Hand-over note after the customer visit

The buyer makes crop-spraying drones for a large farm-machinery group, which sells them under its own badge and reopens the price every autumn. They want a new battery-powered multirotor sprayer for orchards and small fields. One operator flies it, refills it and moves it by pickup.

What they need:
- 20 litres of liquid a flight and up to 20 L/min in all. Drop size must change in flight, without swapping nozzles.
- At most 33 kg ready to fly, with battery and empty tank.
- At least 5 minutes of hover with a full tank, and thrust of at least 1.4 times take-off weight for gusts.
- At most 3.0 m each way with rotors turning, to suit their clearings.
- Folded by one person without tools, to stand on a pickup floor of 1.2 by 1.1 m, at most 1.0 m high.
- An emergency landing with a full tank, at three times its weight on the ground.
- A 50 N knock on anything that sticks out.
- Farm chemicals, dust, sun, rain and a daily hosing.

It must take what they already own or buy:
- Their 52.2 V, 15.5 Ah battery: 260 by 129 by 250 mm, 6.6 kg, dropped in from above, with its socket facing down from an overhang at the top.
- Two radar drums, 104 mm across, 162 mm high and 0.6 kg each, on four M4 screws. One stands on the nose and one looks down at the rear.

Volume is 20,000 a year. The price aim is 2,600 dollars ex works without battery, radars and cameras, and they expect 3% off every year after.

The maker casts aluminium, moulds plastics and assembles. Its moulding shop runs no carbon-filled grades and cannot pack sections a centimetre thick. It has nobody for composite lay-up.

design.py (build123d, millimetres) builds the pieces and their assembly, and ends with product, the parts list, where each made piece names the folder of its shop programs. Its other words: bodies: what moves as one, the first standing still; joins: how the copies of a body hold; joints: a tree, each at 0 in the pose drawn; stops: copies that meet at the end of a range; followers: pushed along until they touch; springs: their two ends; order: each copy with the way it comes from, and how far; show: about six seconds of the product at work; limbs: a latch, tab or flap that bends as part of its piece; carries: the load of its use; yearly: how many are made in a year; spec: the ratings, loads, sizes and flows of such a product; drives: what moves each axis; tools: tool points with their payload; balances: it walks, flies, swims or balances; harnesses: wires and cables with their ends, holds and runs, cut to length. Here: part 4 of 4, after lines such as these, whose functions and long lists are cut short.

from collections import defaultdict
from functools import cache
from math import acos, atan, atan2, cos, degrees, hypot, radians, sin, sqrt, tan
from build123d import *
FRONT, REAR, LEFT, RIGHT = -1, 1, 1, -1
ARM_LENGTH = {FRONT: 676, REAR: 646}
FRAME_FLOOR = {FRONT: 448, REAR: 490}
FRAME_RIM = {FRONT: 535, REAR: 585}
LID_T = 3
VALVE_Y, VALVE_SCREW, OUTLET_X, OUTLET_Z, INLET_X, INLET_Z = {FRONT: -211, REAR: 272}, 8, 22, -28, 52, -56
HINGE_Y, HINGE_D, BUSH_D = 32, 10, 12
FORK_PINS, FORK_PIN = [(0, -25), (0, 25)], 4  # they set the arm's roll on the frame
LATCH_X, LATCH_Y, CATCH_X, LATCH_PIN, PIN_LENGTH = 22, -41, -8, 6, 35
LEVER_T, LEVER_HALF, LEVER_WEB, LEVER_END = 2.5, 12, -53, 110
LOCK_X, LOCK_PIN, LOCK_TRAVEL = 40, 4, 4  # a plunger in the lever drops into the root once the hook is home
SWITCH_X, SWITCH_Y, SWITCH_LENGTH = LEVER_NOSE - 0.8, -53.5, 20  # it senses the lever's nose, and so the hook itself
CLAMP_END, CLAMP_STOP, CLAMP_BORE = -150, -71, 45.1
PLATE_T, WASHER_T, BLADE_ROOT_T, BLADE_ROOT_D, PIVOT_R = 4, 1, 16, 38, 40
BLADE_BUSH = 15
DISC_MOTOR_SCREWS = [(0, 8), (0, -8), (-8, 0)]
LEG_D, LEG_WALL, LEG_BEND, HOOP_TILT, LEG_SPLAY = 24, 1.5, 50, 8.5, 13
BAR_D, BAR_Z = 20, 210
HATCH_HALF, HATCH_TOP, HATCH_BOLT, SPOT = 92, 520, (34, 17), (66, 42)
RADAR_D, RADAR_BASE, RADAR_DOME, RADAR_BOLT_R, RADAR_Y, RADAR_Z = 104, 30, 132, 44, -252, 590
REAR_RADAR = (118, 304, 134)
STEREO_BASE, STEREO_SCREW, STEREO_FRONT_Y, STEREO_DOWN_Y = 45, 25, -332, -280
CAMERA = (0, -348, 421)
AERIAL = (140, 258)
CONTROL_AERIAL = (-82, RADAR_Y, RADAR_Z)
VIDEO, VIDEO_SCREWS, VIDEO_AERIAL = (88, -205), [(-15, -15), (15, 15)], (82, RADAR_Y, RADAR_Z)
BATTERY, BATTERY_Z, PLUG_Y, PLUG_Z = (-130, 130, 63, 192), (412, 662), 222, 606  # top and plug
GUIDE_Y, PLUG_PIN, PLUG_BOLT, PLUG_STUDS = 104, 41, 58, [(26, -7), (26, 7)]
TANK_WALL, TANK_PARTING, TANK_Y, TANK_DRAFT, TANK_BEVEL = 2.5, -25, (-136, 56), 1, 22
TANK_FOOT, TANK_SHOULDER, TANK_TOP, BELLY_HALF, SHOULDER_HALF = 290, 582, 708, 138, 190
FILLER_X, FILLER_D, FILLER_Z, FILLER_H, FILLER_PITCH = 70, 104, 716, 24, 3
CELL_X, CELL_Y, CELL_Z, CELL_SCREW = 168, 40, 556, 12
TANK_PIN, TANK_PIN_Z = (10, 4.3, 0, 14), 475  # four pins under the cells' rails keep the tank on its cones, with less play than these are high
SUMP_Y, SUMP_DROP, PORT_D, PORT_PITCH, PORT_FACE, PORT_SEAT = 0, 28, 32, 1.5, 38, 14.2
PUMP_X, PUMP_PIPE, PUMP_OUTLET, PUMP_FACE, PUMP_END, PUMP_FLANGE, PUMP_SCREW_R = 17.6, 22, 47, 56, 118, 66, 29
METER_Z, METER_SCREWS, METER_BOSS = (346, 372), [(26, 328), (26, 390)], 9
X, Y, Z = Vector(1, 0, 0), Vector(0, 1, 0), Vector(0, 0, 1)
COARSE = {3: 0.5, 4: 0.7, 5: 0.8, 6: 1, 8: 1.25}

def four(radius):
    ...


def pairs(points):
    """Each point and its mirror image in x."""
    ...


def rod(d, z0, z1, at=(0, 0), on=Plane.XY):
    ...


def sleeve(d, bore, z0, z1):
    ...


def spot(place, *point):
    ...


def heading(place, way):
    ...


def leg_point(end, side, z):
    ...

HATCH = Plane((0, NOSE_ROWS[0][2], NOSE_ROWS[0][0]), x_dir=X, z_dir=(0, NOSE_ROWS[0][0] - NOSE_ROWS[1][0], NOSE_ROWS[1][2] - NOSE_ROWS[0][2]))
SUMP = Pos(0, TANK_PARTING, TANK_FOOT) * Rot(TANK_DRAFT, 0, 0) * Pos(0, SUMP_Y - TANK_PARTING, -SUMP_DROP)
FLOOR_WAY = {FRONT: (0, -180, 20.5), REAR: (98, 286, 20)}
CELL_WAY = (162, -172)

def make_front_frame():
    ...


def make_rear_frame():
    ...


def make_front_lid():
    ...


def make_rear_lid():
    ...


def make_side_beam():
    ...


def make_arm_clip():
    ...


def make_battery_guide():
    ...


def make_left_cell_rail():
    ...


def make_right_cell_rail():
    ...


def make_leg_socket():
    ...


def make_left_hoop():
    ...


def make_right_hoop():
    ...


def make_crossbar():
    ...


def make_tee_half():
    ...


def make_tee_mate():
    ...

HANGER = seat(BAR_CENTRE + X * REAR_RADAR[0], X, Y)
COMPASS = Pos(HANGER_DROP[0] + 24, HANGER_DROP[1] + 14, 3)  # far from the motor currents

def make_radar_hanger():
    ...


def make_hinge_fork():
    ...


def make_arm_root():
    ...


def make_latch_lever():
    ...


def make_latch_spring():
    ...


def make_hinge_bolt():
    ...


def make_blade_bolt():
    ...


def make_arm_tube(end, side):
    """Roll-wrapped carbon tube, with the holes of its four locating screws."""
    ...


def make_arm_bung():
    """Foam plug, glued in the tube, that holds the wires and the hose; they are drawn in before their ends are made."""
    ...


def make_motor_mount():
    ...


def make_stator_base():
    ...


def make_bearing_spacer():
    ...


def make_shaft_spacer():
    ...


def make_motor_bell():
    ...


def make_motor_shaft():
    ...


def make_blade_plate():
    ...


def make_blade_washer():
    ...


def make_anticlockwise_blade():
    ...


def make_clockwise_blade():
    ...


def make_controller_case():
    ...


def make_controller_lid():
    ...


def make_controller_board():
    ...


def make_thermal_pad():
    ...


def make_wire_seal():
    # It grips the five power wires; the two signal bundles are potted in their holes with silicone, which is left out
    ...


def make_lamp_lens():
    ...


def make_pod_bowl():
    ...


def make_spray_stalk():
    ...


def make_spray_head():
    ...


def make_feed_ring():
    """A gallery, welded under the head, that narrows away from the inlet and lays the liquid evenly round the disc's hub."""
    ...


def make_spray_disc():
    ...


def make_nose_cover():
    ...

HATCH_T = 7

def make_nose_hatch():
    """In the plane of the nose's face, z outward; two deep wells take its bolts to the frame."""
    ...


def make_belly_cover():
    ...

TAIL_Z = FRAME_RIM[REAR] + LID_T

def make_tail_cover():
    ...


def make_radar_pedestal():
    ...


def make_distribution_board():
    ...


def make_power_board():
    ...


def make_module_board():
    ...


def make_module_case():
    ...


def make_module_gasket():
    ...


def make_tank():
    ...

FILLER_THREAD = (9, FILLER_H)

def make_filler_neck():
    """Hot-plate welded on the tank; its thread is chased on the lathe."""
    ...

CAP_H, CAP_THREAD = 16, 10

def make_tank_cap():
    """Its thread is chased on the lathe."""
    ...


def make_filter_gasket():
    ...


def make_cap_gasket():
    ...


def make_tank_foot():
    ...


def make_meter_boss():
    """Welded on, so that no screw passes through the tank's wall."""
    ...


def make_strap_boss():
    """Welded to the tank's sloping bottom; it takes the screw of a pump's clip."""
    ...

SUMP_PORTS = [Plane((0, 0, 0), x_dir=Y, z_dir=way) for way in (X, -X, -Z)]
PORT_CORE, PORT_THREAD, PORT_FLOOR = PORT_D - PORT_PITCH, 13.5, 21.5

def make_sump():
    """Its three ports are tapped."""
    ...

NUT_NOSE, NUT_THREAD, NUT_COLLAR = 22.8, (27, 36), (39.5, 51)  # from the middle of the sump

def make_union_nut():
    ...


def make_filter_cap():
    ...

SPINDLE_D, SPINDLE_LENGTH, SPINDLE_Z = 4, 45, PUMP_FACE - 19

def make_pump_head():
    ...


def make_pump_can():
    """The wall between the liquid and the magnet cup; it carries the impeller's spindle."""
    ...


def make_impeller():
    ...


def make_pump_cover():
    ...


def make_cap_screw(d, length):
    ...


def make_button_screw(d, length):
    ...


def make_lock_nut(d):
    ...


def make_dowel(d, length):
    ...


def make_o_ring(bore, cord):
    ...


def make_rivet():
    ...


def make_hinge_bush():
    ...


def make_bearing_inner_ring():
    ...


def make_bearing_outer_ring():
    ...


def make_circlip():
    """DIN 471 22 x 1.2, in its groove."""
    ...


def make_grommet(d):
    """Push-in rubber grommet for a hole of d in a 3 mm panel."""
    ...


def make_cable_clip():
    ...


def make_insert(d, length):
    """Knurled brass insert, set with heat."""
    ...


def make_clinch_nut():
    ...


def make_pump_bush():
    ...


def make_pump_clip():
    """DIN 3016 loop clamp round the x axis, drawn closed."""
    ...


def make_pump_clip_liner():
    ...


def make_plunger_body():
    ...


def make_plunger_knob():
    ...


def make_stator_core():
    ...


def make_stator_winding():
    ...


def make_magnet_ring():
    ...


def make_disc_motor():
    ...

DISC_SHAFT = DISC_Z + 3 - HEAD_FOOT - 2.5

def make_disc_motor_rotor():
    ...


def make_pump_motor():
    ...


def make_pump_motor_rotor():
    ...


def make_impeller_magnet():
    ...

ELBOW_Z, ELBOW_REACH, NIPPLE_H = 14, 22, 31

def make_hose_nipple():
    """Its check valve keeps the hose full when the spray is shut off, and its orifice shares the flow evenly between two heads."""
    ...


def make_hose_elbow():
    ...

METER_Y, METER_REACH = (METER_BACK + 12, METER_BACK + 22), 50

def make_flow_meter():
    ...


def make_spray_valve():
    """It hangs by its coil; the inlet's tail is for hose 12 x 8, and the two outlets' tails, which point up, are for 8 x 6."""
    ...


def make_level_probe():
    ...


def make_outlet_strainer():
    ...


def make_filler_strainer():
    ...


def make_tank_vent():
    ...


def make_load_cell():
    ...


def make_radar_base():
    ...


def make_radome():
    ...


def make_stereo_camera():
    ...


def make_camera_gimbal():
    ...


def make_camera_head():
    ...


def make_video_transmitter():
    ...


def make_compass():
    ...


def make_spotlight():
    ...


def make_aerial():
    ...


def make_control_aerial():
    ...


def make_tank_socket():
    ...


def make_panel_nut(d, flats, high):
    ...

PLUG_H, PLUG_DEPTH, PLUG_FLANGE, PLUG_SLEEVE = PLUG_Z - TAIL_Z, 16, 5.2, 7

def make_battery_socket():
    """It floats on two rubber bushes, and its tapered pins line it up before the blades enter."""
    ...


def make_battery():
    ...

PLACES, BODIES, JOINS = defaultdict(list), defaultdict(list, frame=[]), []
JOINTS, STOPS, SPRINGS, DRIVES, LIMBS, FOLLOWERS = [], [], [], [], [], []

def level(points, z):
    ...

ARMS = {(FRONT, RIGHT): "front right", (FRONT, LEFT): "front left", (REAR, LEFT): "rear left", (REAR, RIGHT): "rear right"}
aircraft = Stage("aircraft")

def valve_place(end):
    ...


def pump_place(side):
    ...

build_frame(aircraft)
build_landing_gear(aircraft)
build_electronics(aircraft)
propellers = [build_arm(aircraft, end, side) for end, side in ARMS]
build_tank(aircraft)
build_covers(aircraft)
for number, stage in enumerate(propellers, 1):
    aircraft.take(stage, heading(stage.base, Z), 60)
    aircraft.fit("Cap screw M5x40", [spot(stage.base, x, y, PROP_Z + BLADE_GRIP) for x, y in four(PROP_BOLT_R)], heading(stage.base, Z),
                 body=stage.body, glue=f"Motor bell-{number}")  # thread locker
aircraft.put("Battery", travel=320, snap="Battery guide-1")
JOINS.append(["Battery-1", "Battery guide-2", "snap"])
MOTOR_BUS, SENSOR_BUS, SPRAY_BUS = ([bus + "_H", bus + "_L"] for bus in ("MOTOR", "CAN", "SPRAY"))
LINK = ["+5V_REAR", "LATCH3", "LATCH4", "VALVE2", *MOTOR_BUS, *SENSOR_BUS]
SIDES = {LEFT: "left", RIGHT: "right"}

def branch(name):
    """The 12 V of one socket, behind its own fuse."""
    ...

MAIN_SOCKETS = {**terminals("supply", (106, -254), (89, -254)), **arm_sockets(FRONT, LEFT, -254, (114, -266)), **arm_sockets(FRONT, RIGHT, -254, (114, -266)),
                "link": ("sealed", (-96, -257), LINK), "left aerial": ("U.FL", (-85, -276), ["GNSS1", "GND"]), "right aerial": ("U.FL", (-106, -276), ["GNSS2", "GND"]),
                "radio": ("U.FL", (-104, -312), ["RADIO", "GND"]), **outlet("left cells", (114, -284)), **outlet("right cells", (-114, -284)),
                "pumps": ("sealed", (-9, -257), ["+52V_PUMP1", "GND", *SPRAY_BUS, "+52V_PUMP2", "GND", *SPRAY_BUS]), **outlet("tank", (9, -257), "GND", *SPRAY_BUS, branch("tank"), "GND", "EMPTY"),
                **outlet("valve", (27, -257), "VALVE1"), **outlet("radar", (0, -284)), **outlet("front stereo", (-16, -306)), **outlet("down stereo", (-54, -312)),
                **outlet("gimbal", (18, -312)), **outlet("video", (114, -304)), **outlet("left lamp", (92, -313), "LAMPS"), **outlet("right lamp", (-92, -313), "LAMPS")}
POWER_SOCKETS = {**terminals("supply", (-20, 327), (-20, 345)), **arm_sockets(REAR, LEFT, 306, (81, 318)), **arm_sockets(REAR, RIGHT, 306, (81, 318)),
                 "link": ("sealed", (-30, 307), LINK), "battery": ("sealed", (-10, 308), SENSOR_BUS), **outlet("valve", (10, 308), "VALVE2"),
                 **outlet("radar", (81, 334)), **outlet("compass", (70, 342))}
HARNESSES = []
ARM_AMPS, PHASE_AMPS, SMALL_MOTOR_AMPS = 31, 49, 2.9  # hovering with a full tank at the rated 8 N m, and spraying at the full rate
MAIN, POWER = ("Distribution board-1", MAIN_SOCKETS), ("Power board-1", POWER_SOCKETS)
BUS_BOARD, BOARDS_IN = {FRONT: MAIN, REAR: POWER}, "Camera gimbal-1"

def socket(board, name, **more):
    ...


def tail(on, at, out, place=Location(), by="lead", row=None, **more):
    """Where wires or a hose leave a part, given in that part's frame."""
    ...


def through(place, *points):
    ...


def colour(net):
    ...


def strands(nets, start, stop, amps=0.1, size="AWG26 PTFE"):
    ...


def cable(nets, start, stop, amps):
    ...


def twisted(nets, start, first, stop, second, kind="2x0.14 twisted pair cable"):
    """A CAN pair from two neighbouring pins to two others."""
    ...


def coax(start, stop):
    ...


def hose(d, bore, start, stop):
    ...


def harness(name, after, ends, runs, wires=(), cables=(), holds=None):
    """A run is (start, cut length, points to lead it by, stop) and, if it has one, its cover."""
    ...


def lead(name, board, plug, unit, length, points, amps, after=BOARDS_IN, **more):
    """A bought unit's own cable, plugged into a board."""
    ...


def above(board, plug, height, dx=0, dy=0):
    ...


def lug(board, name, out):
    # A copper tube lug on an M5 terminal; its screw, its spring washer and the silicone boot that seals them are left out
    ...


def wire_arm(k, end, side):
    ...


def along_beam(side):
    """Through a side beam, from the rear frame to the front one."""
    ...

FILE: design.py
def wire_frame():
    front = FRAME_FLOOR[FRONT]
    under = Pos(0, PLUG_Y, TAIL_Z - PLUG_DEPTH)
    for name, side, board, out in (("front feed", LEFT, MAIN, Y), ("rear feed", RIGHT, POWER, -X)):
        ends = {"plus": lug(board, "supply +", out), "minus": lug(board, "supply -", out)}
        for pole, (x, y) in zip(("plus", "minus"), PLUG_STUDS):
            ends["socket " + pole] = tail("Battery socket-1", (side * x, side * y, 0), X * side, under, "ring M5", -Z, mm2=16)
        if board is MAIN:
            length, way, fork = 578, [(135, 222, 564), *along_beam(side), (135, -178, 496)], {"at": (94, -201, 488), "along": -Y}
        else:
            length, way, fork = 160, [(-108, 260, 565), (-104, 310, 558)], {"at": (-72, 340, 531), "along": X}
        holds = {"pair": {"at": spot(under, side * 76, 0, -5), "along": X * side}, "fork": fork}
        runs = [("socket plus", 41, [], "pair"), ("socket minus", 41, [], "pair"), ("pair", length, way, "fork"), ("fork", 40, [], "plus"), ("fork", 40, [], "minus")]
        wires = [[net, f"socket {pole}.1", pole + ".1", "AWG6 silicone " + colour(net), 2 * ARM_AMPS + 2] for net, pole in (("+52V", "plus"), ("GND", "minus"))]
        harness(name, BOARDS_IN, ends, runs, wires, holds=holds)
    ends = {"plug": socket(POWER, "battery", keyed="label"), "unit": tail("Battery socket-1", (0, 0, 0), -Z, under, "M5 3", X)}
    harness("battery data", BOARDS_IN, ends, [("unit", 150, [(-3, 245, 524), (-10, 292, 566)], "plug")], cables=[twisted(SENSOR_BUS, "plug", 1, "unit", 1)])

    way = [(-100, 250, 570), (-160, 220, 560), *along_beam(RIGHT), (-135, -185, 520), (-97, -228, 524)]
    ends = {"rear": socket(POWER, "link"), "front": socket(MAIN, "link")}
    for k, side in enumerate(SIDES, 1):
        ends[f"aerial {k}"] = tail(f"Satellite aerial-{k}", (side * AERIAL[0], AERIAL[1], TAIL_Z - 10), -Z)
        ends[f"receiver {k}"] = socket(MAIN, SIDES[side] + " aerial", exit=Y)
    holds = {"gather": {"at": way[0], "along": (-1, -1, 0)}, "spread": {"at": way[-1], "along": -Y}}
    runs = [("rear", 120, [above(POWER, "link", 40, -12, -6)], "gather"), ("aerial 1", 265, [(120, 256, 560), (60, 246, 572), (-50, 252, 574)], "gather"), ("aerial 2", 115, [(-125, 275, 555), (-90, 280, 566)], "gather"),
            ("gather", 612, way[1:-1], "spread", "braid"), ("spread", 48, [], "front"), ("spread", 65, [(-85, -254, 498)], "receiver 1"), ("spread", 65, [(-108, -254, 498)], "receiver 2")]
    cables = [twisted(MOTOR_BUS, "rear", 5, "front", 5), twisted(SENSOR_BUS, "rear", 7, "front", 7), *(coax(f"aerial {k}", f"receiver {k}") for k in (1, 2))]
    harness("link", BOARDS_IN, ends, runs, strands(LINK[:4], "rear", "front", 0.8), cables, holds)
    ends = {"plug": socket(MAIN, "radio", exit=-Y), "aerial": tail("Control aerial-1", (0, -25, -1), -Z, Pos(CONTROL_AERIAL))}
    harness("control aerial", BOARDS_IN, ends, [("plug", 190, [(-108, -338, 505), (-98, -318, 548)], "aerial")], cables=[coax("plug", "aerial")])

    video = Pos(*VIDEO, FRAME_RIM[FRONT] + LID_T)
    lead("video supply", MAIN, "video", tail("Video transmitter-1", (12, -20, 6), -Y, video), 125, [(108, -280, 542)], 0.7, "@front lid")
    ends = {"camera": tail("Camera gimbal-1", (26, CAMERA[1], front), Z), "plug": tail("Video transmitter-1", (-12, -20, 6), -Y, video)}
    harness("video", "@front lid", ends, [("camera", 205, [(36, -342, 500), (72, -300, 536)], "plug")], cables=[coax("camera", "plug")])
    ends = {"plug": tail("Video transmitter-1", (0, -20, 6), -Y, video, "U.FL", exit=Z), "aerial": tail("Video aerial-1", (0, -25, -1), -Z, Pos(VIDEO_AERIAL))}
    harness("video aerial", "@front lid", ends, [("plug", 130, [(98, -250, 570), (92, -275, 556)], "aerial")], cables=[coax("plug", "aerial")])

    for k, (side, name) in enumerate(SIDES.items()):
        first, second, x, z = f"Load cell-{2 * k + 1}", f"Load cell-{2 * k + 2}", side * CELL_X, CELL_Z + 8
        ends = {"front": tail(first, (x, TANK_PARTING - CELL_Y + 9.5, z), Y), "rear": tail(second, (x, TANK_PARTING + CELL_Y - 9.5, z), -Y)}
        harness(name + " cell link", second, ends, [("front", 63, [], "rear")], cables=[cable(MAIN_SOCKETS[name + " cells"][2], "front", "rear", 0.1)])
        way = [(side * 164, -150, 562), *level([(side * CELL_WAY[0], CELL_WAY[1])], FRAME_RIM[FRONT]), (side * 140, -192, 522), (side * 120, -255, 520)]
        lead(name + " cells", MAIN, name + " cells", tail(first, (x, TANK_PARTING - CELL_Y - 9.5, z), -Y), 270, way, 0.1, "@front lid")
        lamp = tail(f"Spotlight-{k + 1}", (side * SPOT[0], SPOT[1], HATCH_T - 20), -Z, HATCH.location)
        lead(name + " lamp", MAIN, name + " lamp", lamp, 130, [(side * 62, -318, 500), (side * 76, -304, 524)], 0.4)
    for k, end in enumerate((FRONT, REAR), 1):
        lead(f"valve {k}", BUS_BOARD[end], "valve", tail(f"Spray valve-{k}", (0, 0, 0), Z, valve_place(end)), 135, [above(BUS_BOARD[end], "valve", 42, -5, -end * 16)], 0.5, fitted_in_place=True)
    lead("front radar", MAIN, "radar", tail("Radar base-2", (0, RADAR_Y, RADAR_Z), -Z), 155, [(0, RADAR_Y - 2, 538)], 1.3)
    lead("front stereo", MAIN, "front stereo", tail("Stereo camera-2", (15, STEREO_FRONT_Y, FRAME_RIM[FRONT] + LID_T + 11), Y), 115, [(22, -306, 530)], 0.3)
    lead("down stereo", MAIN, "down stereo", tail("Stereo camera-1", (-50, STEREO_DOWN_Y - 11, front - 10), -Y), 155, [(-48, -330, front - 8), (-47, -346, front + 20), (-45, -334, 510)], 0.3)
    lead("gimbal", MAIN, "gimbal", tail("Camera gimbal-1", (16, CAMERA[1], front), Z), 100, [(16, -336, 510)], 0.4)

    ends = {"radar": tail("Radar base-1", (REAR_RADAR[0], REAR_RADAR[1] - 18, REAR_RADAR[2] + 14), X), "compass": tail("Compass-1", (0, 0, 8), Z, HANGER * COMPASS),
            **{name + " plug": socket(POWER, name, keyed="label") for name in ("radar", "compass")}}
    up = leg_point(REAR, LEFT, BAR_Z + 1) - leg_point(REAR, LEFT, BAR_Z)
    holds = {name: {"tie": "Left hoop-1", "at": leg_point(REAR, LEFT, z) - X * (LEG_D / 2 + 3.5), "along": up} for name, z in (("low", 270), ("high", 400))}
    x, y, _ = FLOOR_WAY[REAR]
    holds["fork"] = {"at": (x - 2, y + 6, 540), "along": Z}
    runs = [("radar", 165, [(165, 290, 180)], "low"), ("compass", 160, [(160, 312, 172), (176, 296, 215)], "low"), ("low", 137, [], "high"), ("high", 175, [(x + 4, y, 470), (x, y, 500)], "fork"),
            ("fork", 95, [(90, 318, 570)], "radar plug"), ("fork", 110, [(84, 322, 576)], "compass plug")]
    cables = [cable(POWER_SOCKETS[name][2], name + " plug", name, amps) for name, amps in (("radar", 1.3), ("compass", 0.1))]
    harness("rear radar", BOARDS_IN, ends, runs, cables=cables, holds=holds)


# Each unit on the tank has its own pins in the plug: the board's socket, its first pin there and in the plug, and its nets
TANK_UNITS = {"pump 1": ("pumps", 1, 1, ["+52V_PUMP1", "GND"]), "pump 2": ("pumps", 5, 5, ["+52V_PUMP2", "GND"]),
              "meter": ("tank", 1, 9, [branch("tank"), "GND"]), "probe": ("tank", 5, 13, [branch("tank"), "GND", "EMPTY"])}


def tank_wires(ways):
    """Wires and CAN pairs of the tank's units, each way as (unit, start, first pin, stop, first pin)."""
    wires, cables = [], []
    for unit, start, first, stop, second in ways:
        size, amps = ("AWG22 PTFE", SMALL_MOTOR_AMPS) if "pump" in unit else ("AWG26 PTFE", 0.2)
        wires += [[net, f"{start}.{first + k}", f"{stop}.{second + k}", f"{size} {colour(net)}", amps] for k, net in enumerate(TANK_UNITS[unit][3])]
        cables += [twisted(SPRAY_BUS, start, first + 2, stop, second + 2)] * (unit != "probe")
    return wires, cables


def wire_tank():
    panel = Pos(*FLOOR_WAY[FRONT][:2], FRAME_FLOOR[FRONT])
    ends = {"socket": tail("Tank socket-1", (0, 0, 14), Z, panel), **{name: socket(MAIN, name, keyed="label", amps=3, mm2=0.34) for name in ("pumps", "tank")}}  # JST JWPF
    runs = [("socket", 80, [], "fork", "sleeve"), ("fork", 55, [], "pumps"), ("fork", 55, [], "tank")]
    ways = [(unit, plug, first, "socket", pin) for unit, (plug, first, pin, _) in TANK_UNITS.items()]
    harness("tank socket", BOARDS_IN, ends, runs, *tank_wires(ways), {"fork": {"at": (0, -220, 520), "along": -Y}})

    ends = {"plug": tail("Tank socket-1", (0, 0, -4), -Z, panel, "push-pull 16", X), "probe": tail("Level probe-1", (0, -36, 0), -Y, SUMP), "meter": tail("Flow meter-1", (20, METER_Y[0] + 6, METER_Z[0] - 12), -Z)}
    holds = {"sump": {"at": (0, -104, 278), "along": (0, -1, 1)}, "groove": {"by": "tape", "on": "Tank-1", "at": (0, -123.5, 345), "along": (0, -0.1, 1)}}
    holds["belly"] = {"by": "tape", "on": "Tank-1", "at": (28, 28, TANK_FOOT - 1.6), "along": -Y}
    runs = [("probe", 78, [], "sump", "sleeve"), ("meter", 82, [], "belly", "sleeve"), ("belly", 143, [(26, -45, 280)], "sump", "sleeve"), ("sump", 75, [(0, -122, 315)], "groove", "grey sleeve"),
            ("groove", 105, [], "plug", "grey sleeve")]
    for k, (side, end) in enumerate(((LEFT, FRONT), (RIGHT, REAR)), 1):
        pump, at, y, z = f"pump {k}", pump_place(side), METER_Y[k - 1], METER_Z[k - 1]
        ends[pump] = tail(f"Pump motor-{k}", (0, 0, PUMP_END + 13), Z, at, "M8 4", X, exit=heading(at, -Y))
        holds[f"tie {k}"] = {"by": "tape", "on": f"Pump motor-{k}", "at": spot(at, 0, -27.6, PUMP_END - 20), "along": X * -side}
        runs += [(pump, 90, through(at, (0, -44, PUMP_END + 12)), f"tie {k}", "sleeve"), (f"tie {k}", 162, [(side * 75, -42, 262), (side * 30, -62, 260)], "sump", "sleeve")]

        ports = {"pump": tail(f"Hose elbow-{k}", (0, 40 + ELBOW_Z, PUMP_OUTLET + ELBOW_REACH), Z, at, "fitting"), "meter": tail("Flow meter-1", (side * METER_REACH, y, z), X * side, by="fitting")}
        harness(f"pump hose {k}", "@tank", ports, [("pump", 178 + z - METER_Z[0], [(side * 128, y + 4, z - 45)], "meter")], cables=[hose(12, 8, "pump", "meter")])
        ports = {"meter": tail("Flow meter-1", (-side * METER_REACH, y, z), X * -side, by="fitting"),
                 "valve": tail(f"Spray valve-{k}", (INLET_X, 0, INLET_Z), X, valve_place(end), "fitting")}
        way = [(-125, 58, 352), (-148, -10, 370), (-144, -130, 388)] if end == FRONT else [(104, 130, 385), (106, 205, 398)]
        harness(f"feed hose {k}", "@tank", ports, [("meter", 425 if end == FRONT else 275, way, "valve")], cables=[hose(12, 8, "meter", "valve")])
    harness("tank", "@tank", ends, runs, *tank_wires([(unit, "plug", pin, unit, 1) for unit, (_, _, pin, _) in TANK_UNITS.items()]), holds)


for number, arm in enumerate(ARMS, 1):
    wire_arm(number, *arm)
wire_frame()
wire_tank()


def copies(name, shape):
    return [place * shape for place in PLACES[name]]


if __name__ == "__main__":
    assembly = Compound(children=[
        *copies("Front frame", make_front_frame()),  # Front frame
        *copies("Side beam", make_side_beam()),  # Side beam
        *copies("Grommet 20", make_grommet(20)),  # Grommet 20
        *copies("Rear frame", make_rear_frame()),  # Rear frame
        *copies("Hinge fork", make_hinge_fork()),  # Hinge fork
        *copies("Fork pin", make_dowel(FORK_PIN, 14)),  # Fork pin
        *copies("Latch switch", rod(5, -SWITCH_LENGTH, 0)),  # Latch switch
        *copies("Right cell rail", make_right_cell_rail()),  # Right cell rail
        *copies("Arm clip", make_arm_clip()),  # Arm clip
        *copies("Left cell rail", make_left_cell_rail()),  # Left cell rail
        *copies("Battery guide", make_battery_guide()),  # Battery guide
        *copies("Load cell", make_load_cell()),  # Load cell
        *copies("Crossbar", make_crossbar()),  # Crossbar
        *copies("Radar hanger", make_radar_hanger()),  # Radar hanger
        *copies("Compass", make_compass()),  # Compass
        *copies("Radar base", make_radar_base()),  # Radar base
        *copies("Radome", make_radome()),  # Radome
        *copies("Left hoop", make_left_hoop()),  # Left hoop
        *copies("Leg socket", make_leg_socket()),  # Leg socket
        *copies("Tee half", make_tee_half()),  # Tee half
        *copies("Tee mate", make_tee_mate()),  # Tee mate
        *copies("Right hoop", make_right_hoop()),  # Right hoop
        *copies("Stereo camera", make_stereo_camera()),  # Stereo camera
        *copies("Distribution board", make_distribution_board()),  # Distribution board
        *copies("Module gasket", make_module_gasket()),  # Module gasket
        *copies("Module case", make_module_case()),  # Module case
        *copies("Vent membrane", rod(8, 0, 0.3)),  # Vent membrane
        *copies("Radio board", make_module_board()),  # Radio board
        *copies("Avionics board", make_module_board()),  # Avionics board
        *copies("Spray board", make_module_board()),  # Spray board
        *copies("Power board", make_power_board()),  # Power board
        *copies("Tank socket", make_tank_socket()),  # Tank socket
        *copies("Socket nut", make_panel_nut(20, 24, 3)),  # Socket nut
        *copies("Cable clip", make_cable_clip()),  # Cable clip
        *copies("Spray valve", make_spray_valve()),  # Spray valve
        *copies("Grommet 12", make_grommet(12)),  # Grommet 12
        *copies("Camera gimbal", make_camera_gimbal()),  # Camera gimbal
        *copies("Camera head", make_camera_head()),  # Camera head
        *copies("Arm root", make_arm_root()),  # Arm root
        *copies("Hinge bush", make_hinge_bush()),  # Hinge bush
        *copies("Latch spring", make_latch_spring()),  # Latch spring
        *copies("Latch lever", make_latch_lever()),  # Latch lever
        *copies("Spring rivet", make_rivet()),  # Spring rivet
        *copies("Latch pin", make_dowel(LATCH_PIN, PIN_LENGTH)),  # Latch pin
        *copies("Plunger body", make_plunger_body()),  # Plunger body
        *copies("Plunger knob", make_plunger_knob()),  # Plunger knob
        *copies("Front right tube", make_arm_tube(FRONT, RIGHT)),  # Front right tube
        *copies("Arm bung", make_arm_bung()),  # Arm bung
        *copies("Motor mount", make_motor_mount()),  # Motor mount
        *copies("Stator base", make_stator_base()),  # Stator base
        *copies("Stator core", make_stator_core()),  # Stator core
        *copies("Stator winding", make_stator_winding()),  # Stator winding
        *copies("Motor bell", make_motor_bell()),  # Motor bell
        *copies("Magnet ring", make_magnet_ring()),  # Magnet ring
        *copies("Motor shaft", make_motor_shaft()),  # Motor shaft
        *copies("Bearing outer ring", make_bearing_outer_ring()),  # Bearing outer ring
        *copies("Bearing inner ring", make_bearing_inner_ring()),  # Bearing inner ring
        *copies("Bearing spacer", make_bearing_spacer()),  # Bearing spacer
        *copies("Shaft spacer", make_shaft_spacer()),  # Shaft spacer
        *copies("Shaft retainer", sleeve(18, 6.4, 0, 1.6)),  # Shaft retainer
        *copies("Controller case", make_controller_case()),  # Controller case
        *copies("Red lens", make_lamp_lens()),  # Red lens
        *copies("Thermal pad", make_thermal_pad()),  # Thermal pad
        *copies("Controller board", make_controller_board()),  # Controller board
        *copies("Wire seal", make_wire_seal()),  # Wire seal
        *copies("Controller lid", make_controller_lid()),  # Controller lid
        *copies("Pod bowl", make_pod_bowl()),  # Pod bowl
        *copies("Spray stalk", make_spray_stalk()),  # Spray stalk
        *copies("Spray head", make_spray_head()),  # Spray head
        *copies("Feed ring", make_feed_ring()),  # Feed ring
        *copies("Hose nipple", make_hose_nipple()),  # Hose nipple
        *copies("Disc motor", make_disc_motor()),  # Disc motor
        *copies("Disc motor rotor", make_disc_motor_rotor()),  # Disc motor rotor
        *copies("Spray disc", make_spray_disc()),  # Spray disc
        *copies("Hinge bolt", make_hinge_bolt()),  # Hinge bolt
        *copies("Washer", sleeve(16, 8.4, 0, 1.6)),  # Washer
        *copies("Blade plate", make_blade_plate()),  # Blade plate
        *copies("Plate spacer", sleeve(10, 5.3, 0, BLADE_ROOT_T + 2 * WASHER_T)),  # Plate spacer
        *copies("Blade washer", make_blade_washer()),  # Blade washer
        *copies("Anticlockwise blade", make_anticlockwise_blade()),  # Anticlockwise blade
        *copies("Blade bush", sleeve(BUSH_D, HINGE_D, 0, BLADE_BUSH)),  # Blade bush
        *copies("Blade bolt", make_blade_bolt()),  # Blade bolt
        *copies("Front left tube", make_arm_tube(FRONT, LEFT)),  # Front left tube
        *copies("Clockwise blade", make_clockwise_blade()),  # Clockwise blade
        *copies("Rear left tube", make_arm_tube(REAR, LEFT)),  # Rear left tube
        *copies("Green lens", make_lamp_lens()),  # Green lens
        *copies("Rear right tube", make_arm_tube(REAR, RIGHT)),  # Rear right tube
        *copies("Tank", make_tank()),  # Tank
        *copies("Filler neck", make_filler_neck()),  # Filler neck
        *copies("Sump", make_sump()),  # Sump
        *copies("Tank foot", make_tank_foot()),  # Tank foot
        *copies("Meter boss", make_meter_boss()),  # Meter boss
        *copies("Strap boss", make_strap_boss()),  # Strap boss
        *copies("Tank pin", sleeve(*TANK_PIN)),  # Tank pin
        *copies("Flow meter", make_flow_meter()),  # Flow meter
        *copies("Filler strainer", make_filler_strainer()),  # Filler strainer
        *copies("Tank cap", make_tank_cap()),  # Tank cap
        *copies("Cap gasket", make_cap_gasket()),  # Cap gasket
        *copies("Tank vent", make_tank_vent()),  # Tank vent
        *copies("Level probe", make_level_probe()),  # Level probe
        *copies("Outlet strainer", make_outlet_strainer()),  # Outlet strainer
        *copies("Filter gasket", make_filter_gasket()),  # Filter gasket
        *copies("Filter cap", make_filter_cap()),  # Filter cap
        *copies("Inlet seal", make_o_ring(18, 2.5)),  # Inlet seal
        *copies("Pump head", make_pump_head()),  # Pump head
        *copies("Union nut", make_union_nut()),  # Union nut
        *copies("Circlip", make_circlip()),  # Circlip
        *copies("Rim seal", make_o_ring(47, 1.5)),  # Rim seal
        *copies("Hose elbow", make_hose_elbow()),  # Hose elbow
        *copies("Pump can", make_pump_can()),  # Pump can
        *copies("Pump spindle", make_dowel(SPINDLE_D, SPINDLE_LENGTH)),  # Pump spindle
        *copies("Impeller", make_impeller()),  # Impeller
        *copies("Impeller magnet", make_impeller_magnet()),  # Impeller magnet
        *copies("Thrust washer", sleeve(9, 4.2, 0, 1)),  # Thrust washer
        *copies("Pump bush", make_pump_bush()),  # Pump bush
        *copies("Pump motor", make_pump_motor()),  # Pump motor
        *copies("Pump motor rotor", make_pump_motor_rotor()),  # Pump motor rotor
        *copies("Pump clip", make_pump_clip()),  # Pump clip
        *copies("Pump clip liner", make_pump_clip_liner()),  # Pump clip liner
        *copies("Pump cover", make_pump_cover()),  # Pump cover
        *copies("Front lid", make_front_lid()),  # Front lid
        *copies("Video transmitter", make_video_transmitter()),  # Video transmitter
        *copies("Radar pedestal", make_radar_pedestal()),  # Radar pedestal
        *copies("Rear lid", make_rear_lid()),  # Rear lid
        *copies("Clinch nut", make_clinch_nut()),  # Clinch nut
        *copies("Battery socket", make_battery_socket()),  # Battery socket
        *copies("Socket sleeve", sleeve(8, 4.3, 0, PLUG_SLEEVE)),  # Socket sleeve
        *copies("Socket washer", sleeve(15, 4.3, 0, 1.2)),  # Socket washer
        *copies("Satellite aerial", make_aerial()),  # Satellite aerial
        *copies("Aerial nut", make_panel_nut(12, 17, 4)),  # Aerial nut
        *copies("Tail cover", make_tail_cover()),  # Tail cover
        *copies("Nose cover", make_nose_cover()),  # Nose cover
        *copies("Control aerial", make_control_aerial()),  # Control aerial
        *copies("Video aerial", make_control_aerial()),  # Video aerial
        *copies("Nose hatch", make_nose_hatch()),  # Nose hatch
        *copies("Spotlight", make_spotlight()),  # Spotlight
        *copies("Spotlight nut", make_panel_nut(24, 30, 4)),  # Spotlight nut
        *copies("Belly cover", make_belly_cover()),  # Belly cover
        *copies("Battery", make_battery()),  # Battery
        *copies("Button screw M3x6", make_button_screw(3, 6)),  # Button screw M3x6
        *copies("Button screw M3x8", make_button_screw(3, 8)),  # Button screw M3x8
        *copies("Button screw M3x16", make_button_screw(3, 16)),  # Button screw M3x16
        *copies("Button screw M4x8", make_button_screw(4, 8)),  # Button screw M4x8
        *copies("Button screw M4x10", make_button_screw(4, 10)),  # Button screw M4x10
        *copies("Button screw M4x12", make_button_screw(4, 12)),  # Button screw M4x12
        *copies("Button screw M4x16", make_button_screw(4, 16)),  # Button screw M4x16
        *copies("Button screw M4x20", make_button_screw(4, 20)),  # Button screw M4x20
        *copies("Button screw M4x35", make_button_screw(4, 35)),  # Button screw M4x35
        *copies("Button screw M4x40", make_button_screw(4, 40)),  # Button screw M4x40
        *copies("Button screw M5x10", make_button_screw(5, 10)),  # Button screw M5x10
        *copies("Button screw M5x12", make_button_screw(5, 12)),  # Button screw M5x12
        *copies("Button screw M5x40", make_button_screw(5, 40)),  # Button screw M5x40
        *copies("Button screw M6x12", make_button_screw(6, 12)),  # Button screw M6x12
        *copies("Cap screw M3x10", make_cap_screw(3, 10)),  # Cap screw M3x10
        *copies("Cap screw M3x16", make_cap_screw(3, 16)),  # Cap screw M3x16
        *copies("Cap screw M3x30", make_cap_screw(3, 30)),  # Cap screw M3x30
        *copies("Cap screw M4x20", make_cap_screw(4, 20)),  # Cap screw M4x20
        *copies("Cap screw M5x12", make_cap_screw(5, 12)),  # Cap screw M5x12
        *copies("Cap screw M5x16", make_cap_screw(5, 16)),  # Cap screw M5x16
        *copies("Cap screw M5x40", make_cap_screw(5, 40)),  # Cap screw M5x40
        *copies("Cap screw M6x25", make_cap_screw(6, 25)),  # Cap screw M6x25
        *copies("Insert M3x3", make_insert(3, 3)),  # Insert M3x3
        *copies("Insert M3x4", make_insert(3, 4)),  # Insert M3x4
        *copies("Insert M4x6", make_insert(4, 6)),  # Insert M4x6
        *copies("Insert M6x8", make_insert(6, 8)),  # Insert M6x8
        *copies("Lock nut M3", make_lock_nut(3)),  # Lock nut M3
        *copies("Lock nut M4", make_lock_nut(4)),  # Lock nut M4
        *copies("Lock nut M5", make_lock_nut(5)),  # Lock nut M5
        *copies("Lock nut M6", make_lock_nut(6)),  # Lock nut M6
        *copies("Lock nut M8", make_lock_nut(8)),  # Lock nut M8
    ])

BLACK, NYLON, GREY, WHITE = "#1b1c1f paint", "#202124 plastic", "#8b8f96 plastic", "#e6e5dc plastic"


def made(material, finish, *names, **more):
    return {name: {"folder": name.lower().replace(" ", "_"), "material": material, "finish": finish, **more} for name in names}


def bought(name, material, finish, grams, *threads):
    return {"bought": name, "material": material, "finish": finish, "grams": grams, **({"threads": list(threads)} if threads else {})}


def thread(d, start, stop, pitch=None, male=False):
    return {"male": male, "d": d, "pitch": pitch or COARSE[d], "from": start, "to": stop}


def threads(d, points, z0, z1, pitch=None, male=False):
    return [thread(d, (x, y, z0), (x, y, z1), pitch, male) for x, y in points]


AXIS = [(0, 0)]
LIFT_MOTOR = "frameless brushless outrunner motor set, stator 100 x 28, 36 slots 42 poles, 59 rpm/V, 52 V 4600 W"
DISC_MOTOR = "sealed brushless motor 28 x 32 with driver and M8 socket, 52 V 150 W, IP67"
PUMP_MOTOR = "sealed brushless motor 50 mm with CAN driver, M8 socket and magnetic coupling, 52 V 150 W, IP67"
PLUNGER, PUMP_CLIP = "mini index plunger M8x0.75 for sheet, pin 4, travel 4, with rest position", "P-clip DIN 3016 50 mm, band 15 wide, rubber-lined stainless steel, M6"
GIMBAL, RADAR = "pilot camera with coax video output on a one-axis gimbal motor, 12 V 4 W", "phased-array radar 24 GHz, 12 V 15 W"
STANDARDS = {"Cap screw": "ISO4762", "Button screw": "ISO7380", "Lock nut": "ISO10511"}


def each(joint, value):
    return {f"{name} {joint}": value * (end * side if joint == "rotor" else 1) for (end, side), name in ARMS.items()}


FOLDS = [joint for joint in JOINTS if joint["name"].endswith("fold")]
STOW = {name: value for joint in FOLDS for name, value in joint["after"].items() if not name.endswith("fold")}

product = {
    "name": "Crop-spraying quadcopter, 20 litres",
    "yearly": 20000,
    "pieces": {
        **made("aluminium A380", BLACK, "Front frame", "Rear frame", "Hinge fork", "Leg socket", "Motor mount", "Stator base", "Motor bell", "Controller case", "Module case"),
        **made("aluminium A380", BLACK, "Arm root"),
        **made("aluminium 5052-H32", "black anodised", "Front lid", "Rear lid"),
        **made("aluminium 6063-T6", "black anodised", "Side beam", "Left cell rail", "Right cell rail"),
        **made("aluminium 6061-T6", "black anodised", "Left hoop", "Right hoop", "Crossbar", "Blade plate"),
        **made("aluminium 6061-T6", "aluminium", "Bearing spacer", "Shaft spacer"),
        **made("stainless steel 304", BLACK, "Latch lever"),
        **made("stainless steel 304", "stainless steel", "Latch spring"),
        **made("stainless steel 420", "stainless steel", "Motor shaft"),
        **made("bolt steel 23MnB4", "zinc steel", "Hinge bolt", "Blade bolt"),

        **made("PA6-GF30", NYLON, "Battery guide", "Tee half", "Tee mate", "Radar hanger", "Radar pedestal", "Pod bowl", "Spray stalk", "Spray head", "Feed ring", "Controller lid", "Pump cover"),
        **{name: bought(f"hollow carbon fibre propeller blade to drawing, {name.split()[0].lower()}, 1 mm skins, solid root", "carbon fibre", "#17181b plastic", 160) for name in ("Clockwise blade", "Anticlockwise blade")},
        **made("PP-GF30", NYLON, "Pump head", "Pump can", "Impeller", "Spray disc"),
        **made("PP-GF30", NYLON, "Union nut", "Filter cap", threads=threads(PORT_D, AXIS, *NUT_THREAD, PORT_PITCH, True)),
        **made("PP", NYLON, "Tank cap", threads=threads(FILLER_D, AXIS, 0, CAP_THREAD, FILLER_PITCH)),
        **made("HDPE", WHITE, "Tank", "Tank foot", "Meter boss", "Strap boss"),
        **made("HDPE", WHITE, "Filler neck", threads=threads(FILLER_D, AXIS, *FILLER_THREAD, FILLER_PITCH, True)),
        **made("HDPE", NYLON, "Sump", threads=[thread(PORT_D, port.z_dir * PORT_FACE, port.z_dir * (PORT_FACE - PORT_THREAD), PORT_PITCH) for port in SUMP_PORTS]),
        **made("ASA", GREY, "Nose cover", "Nose hatch", "Tail cover"),
        **made("ASA", "#4a4c50 plastic", "Belly cover"),
        **made("PA6-GF30", NYLON, "Arm clip"),  # its jaw opens 5 mm at 47 MPa, and holds with 60 N the folded arm that leans on it with 15
        **made("PC", "#e5302a plastic", "Red lens", folder="lamp_lens"),
        **made("PC", "#2fcf6a plastic", "Green lens", folder="lamp_lens"),
        **made("acetal (POM)", "white plastic", "Blade washer"),
        **made("silicone", "black rubber", "Wire seal", "Module gasket"),
        **made("silicone", "black rubber", "Thermal pad"),  # ceramic-filled, 3 W/m K
        **made("foam", "black rubber", "Arm bung"),
        **made("rubber FKM", "black rubber", "Cap gasket", "Filter gasket"),
        **made("FR4", "green", "Controller board", "Distribution board", "Power board", "Avionics board", "Spray board", "Radio board"),  # conformally coated after test
        # Screws that go into tapped holes and inserts have a locking patch; only the rotors' and the settings' are listed as glue
        **{name: {"bought": f"{STANDARDS[name.rpartition(' ')[0]]} {name.rpartition(' ')[2]}", "finish": "stainless steel"} for name in PLACES if name.rpartition(" ")[0] in STANDARDS},
        **{name.capitalize() + " tube": bought("roll-wrapped carbon fibre tube 45 x 2, cut and drilled", "carbon fibre", "#17181b plastic", round(0.42 * (ARM_LENGTH[end] + CLAMP_STOP))) for (end, _), name in ARMS.items()},
        "Bearing inner ring": {"bought": "BEARING 6002"},
        "Bearing outer ring": {"bought": "BEARING 6002"},
        "Washer": {"bought": "ISO7089 M8", "finish": "stainless steel"},
        "Latch pin": bought("centre-grooved pin ISO 8743, 6 x 35", "stainless steel", "stainless steel", 7.7),  # the grooves grip; the lever bears on its plain h11 ends
        "Fork pin": {"bought": "ISO2338 4x14", "finish": "stainless steel"},
        "Plunger body": bought(PLUNGER, "stainless steel", "stainless steel", 2.5, *threads(8, AXIS, 0, -LEVER_T, 0.75, True)),
        "Plunger knob": bought(PLUNGER, "steel pin with a PA6 knob", NYLON, 3.5),
        "Blade bush": bought("wrapped composite bush 10 x 12 x 15", "mild steel strip with sintered bronze and PTFE lining", "tin-plated steel", 3.89),
        "Pump spindle": bought("ground alumina pump shaft 4 x 45", "alumina ceramic", "white plastic", 2.2),
        "Pump bush": bought("flanged carbon bush 4 x 7 x 9.5, flange 10", "carbon graphite", "black plastic", 0.55),
        "Pump clip": bought(PUMP_CLIP, "stainless steel", "stainless steel", 28),
        "Pump clip liner": bought(PUMP_CLIP, "rubber EPDM", "black rubber", 6.6),
        "Spring rivet": {"bought": "RIVET 4x2.5", "finish": "stainless steel"},
        **{name: {"bought": "INSERT " + name.split()[1]} for name in PLACES if name.startswith("Insert")},
        "Clinch nut": {"bought": "CLINCH M4", "finish": "stainless steel"},
        "Inlet seal": {"bought": "ORING 18x2.5", "material": "rubber FKM"},
        "Rim seal": {"bought": "ORING 47x1.5", "material": "rubber FKM"},
        "Shaft retainer": bought("large washer ISO 7093 M6, 6.4 x 18 x 1.6", "stainless steel", "stainless steel", 2.8),
        "Plate spacer": bought("aluminium spacer 10 x 5.3 x 18", "aluminium", "black anodised", 2.7),
        "Socket sleeve": bought("aluminium spacer 8 x 4.3 x 7", "aluminium", "aluminium", 0.7),
        "Tank pin": bought("aluminium spacer 10 x 4.3 x 14", "aluminium", "aluminium", 2.4),
        "Socket washer": bought("mudguard washer 4.3 x 15 x 1.2", "stainless steel", "stainless steel", 1.5),
        "Hinge bush": bought("flanged plain bush 10 x 12 x 15, flange 18, plastic", "filled pa6 with solid lubricant", "dark grey plastic", 0.96),
        "Circlip": bought("shaft circlip DIN 471 22 x 1.2, groove 21 x 1.3", "stainless spring steel", "stainless steel", 1.5),
        "Grommet 12": bought("push-in rubber grommet for a 12 mm hole, 12 x 8, 3 mm panel", "rubber EPDM", "black rubber", 1),
        "Grommet 20": bought("push-in rubber grommet for a 20 mm hole, 20 x 15, 3 mm panel", "rubber EPDM", "black rubber", 1.8),
        "Cable clip": bought("nylon loop clamp for a 10 mm bundle, M4", "PA6", NYLON, 0.9),
        "Thrust washer": bought("alumina thrust washer 4.2 x 9 x 1", "alumina ceramic", "white plastic", 0.2),
        "Vent membrane": bought("vent membrane 8 mm on a self-adhesive polyester ring, IP67", "PET", "white plastic", 0.02),
        "Stator core": bought(LIFT_MOTOR, "electrical steel", "#4d5a50 paint", 440),
        "Stator winding": bought(LIFT_MOTOR, "copper", "copper", 290),
        "Magnet ring": bought(LIFT_MOTOR, "steel and NdFeB", "steel", 300),
        "Disc motor": bought(DISC_MOTOR, "stainless steel", "black anodised", 55, *threads(3, DISC_MOTOR_SCREWS, 0, 5)),
        "Disc motor rotor": bought(DISC_MOTOR, "stainless steel", "stainless steel", 35, *threads(3, AXIS, DISC_SHAFT, DISC_SHAFT + 7)),
        "Pump motor": bought(PUMP_MOTOR, "aluminium", "black anodised", 190, *threads(3, pairs([(17, 0)]), PUMP_END, PUMP_END - 6)),
        "Pump motor rotor": bought(PUMP_MOTOR, "steel", "steel", 120),
        "Impeller magnet": bought(PUMP_MOTOR, "neodymium magnet", NYLON, 26),  # the coupling's driven half, sealed in PP
        "Hose elbow": bought("swivel hose elbow M12x1.5 with captive FKM O-ring and union nut, hose 12 x 8", "PP", NYLON, 7, *threads(12, AXIS, 0, -9, 1.5, True)),
        "Hose nipple": bought("anti-drip hose nipple M8x1 with 0.2 bar check valve, 3.7 mm orifice, FKM O-ring and union nut, hose 8 x 6", "PP", NYLON, 4, *threads(8, AXIS, 0, -7, 1, True)),
        "Flow meter": bought("two-channel electromagnetic flow meter, CAN, 12 V 2 W", "PP", NYLON, 230),
        "Spray valve": bought("potted solenoid valve, inlet for hose 12 x 8, two outlets for 8 x 6, closed at rest, brass mounting inserts, 12 V 6 W", "PP", NYLON, 150, *threads(4, [(0, -VALVE_SCREW), (0, VALVE_SCREW)], 0, -6)),
        "Level probe": bought("optical empty-tank sensor M10x1 with captive FKM O-ring, 12 V, open collector", "PP", NYLON, 8, *threads(10, AXIS, 0, -9, 1, True)),
        "Outlet strainer": bought("mesh thimble strainer 21 x 48, 50 mesh", "stainless steel 316", "stainless steel", 6),
        "Filler strainer": bought("mesh basket strainer 94 x 100", "stainless steel 316", "stainless steel", 45),
        "Tank vent": bought("snap-in tank breather valve 12 mm", "PP", NYLON, 4),
        "Load cell": bought("digital load cell 500 N with cone seat, CAN, 12 V", "aluminium", "black anodised", 30),
        "Latch switch": bought("inductive switch M5x0.5 x 20, range 1.5 mm, 12 V, open collector, IP67", "stainless steel", "stainless steel", 3, *threads(5, AXIS, 0, -SWITCH_LENGTH, 0.5, True)),
        "Compass": bought("potted three-axis compass 20 x 20 x 8, CAN, 12 V 0.5 W", "PC", NYLON, 5),
        "Video transmitter": bought("digital HD video transmitter 5.8 GHz with coax camera input, 12 V 8 W", "aluminium", "black anodised", 36, *threads(3, VIDEO_SCREWS, 0, 7)),
        "Video aerial": bought("self-adhesive dipole antenna 5.8 GHz, 80 x 10, with coax lead", "FR4", "black plastic", 2),
        "Radar base": bought(RADAR, "aluminium", "#3b3d42 paint", 330, *threads(4, four(RADAR_BOLT_R), 0, 9)),
        "Radome": bought(RADAR, "PC", GREY, 270),
        "Stereo camera": bought("stereo depth camera with its own processor, ranges over CAN, 90 mm base, 12 V 3 W", "aluminium", "black anodised", 60, *threads(3, pairs([(STEREO_SCREW, 0)]), 0, 7),
                                *(thread(3, (x, -11, 10), (x, -4, 10)) for x in (-STEREO_SCREW, STEREO_SCREW))),
        "Camera gimbal": bought(GIMBAL, "aluminium", "black anodised", 55),
        "Camera head": bought(GIMBAL, "PC", NYLON, 35),
        "Spotlight": bought("LED spotlight M24x1.5 with driver and nut, 12 V 5 W", "aluminium", "#b9bec6 plastic", 25, *threads(24, AXIS, 0, -20, 1.5, True)),
        "Spotlight nut": bought("panel nut M24x1.5", "PA6", NYLON, 2, *threads(24, AXIS, 0, 4, 1.5)),
        "Satellite aerial": bought("RTK GNSS helix antenna on a post, M12x1 stud", "PC", GREY, 45, *threads(12, AXIS, 0, -10, 1, True)),
        "Control aerial": bought("self-adhesive dipole antenna 80 x 10 with coax lead", "FR4", "black plastic", 2),
        "Aerial nut": bought("thin panel nut M12x1, hexagon 17, 4 thick, brass", "brass", "brass", 5, *threads(12, AXIS, 0, 4, 1)),
        "Tank socket": bought("sealed push-pull panel socket M20x1.5 with leads, 16 pins, 60 V 5 A", "brass", "black anodised", 28, *threads(20, AXIS, 0, -14, 1.5, True)),
        "Socket nut": bought("thin panel nut M20x1.5, hexagon 24, 3 thick, brass", "brass", "brass", 5, *threads(20, AXIS, 0, 3, 1.5)),
        "Battery socket": bought("multi-blade battery connector with guide pins, four M5 terminals and a data socket, 60 V 250 A", "PBT", NYLON, 140),
        "Battery": bought("lithium battery pack 14S 52.2 V 15.5 Ah with protection board, thermistors, fuse, switch and catches", "PC", "#2c2e33 plastic", 6600),
    },
    "bodies": BODIES,
    "joins": JOINS,
    "joints": JOINTS,
    "stops": STOPS,
    "springs": SPRINGS,
    "drives": DRIVES,
    "limbs": LIMBS,
    "followers": FOLLOWERS,
    "tools": [{"on": "Tank-1", "at": [0, -38, 510], "payload_kg": 20}],
    "carries": [{"on": ["Tank-1"], "newtons": 196}],
    "balances": True,
    "harnesses": HARNESSES,
    "order": aircraft.steps,
    "show": [
        {"move": {**each("rotor", 1440), **each("disc", 1800), "left pump": 1800, "right pump": 1800, "camera tilt": 60}, "seconds": 3, "steady": True},
        {"move": each("lock", LOCK_TRAVEL), "seconds": 0.3},
        {"move": {name: value + each("rotor", 1800).get(name, 0) for name, value in STOW.items()}, "seconds": 1},
        *({"move": {joint["name"]: joint["range"][1] for joint in FOLDS if joint["name"].startswith(end)}, "seconds": 1} for end in ("front", "rear")),
    ],
    "spec": {
        "grams": 33000,
        "volts": 52.2,
        "loads": [{"on": f"Motor bell-{k}", "newtons": 309, "way": [0, 0, 1]} for k in (2, 3)],  # a front and a rear rotor at full thrust
        "flows": [{"of": "water", "bar": 1.8, "in": spot(SUMP, 0, 0, SUMP_DROP - 2), "out": spot(pump_place(side), 0, 40 + ELBOW_Z, PUMP_OUTLET + ELBOW_REACH - 2)} for side in SIDES],
    },
}
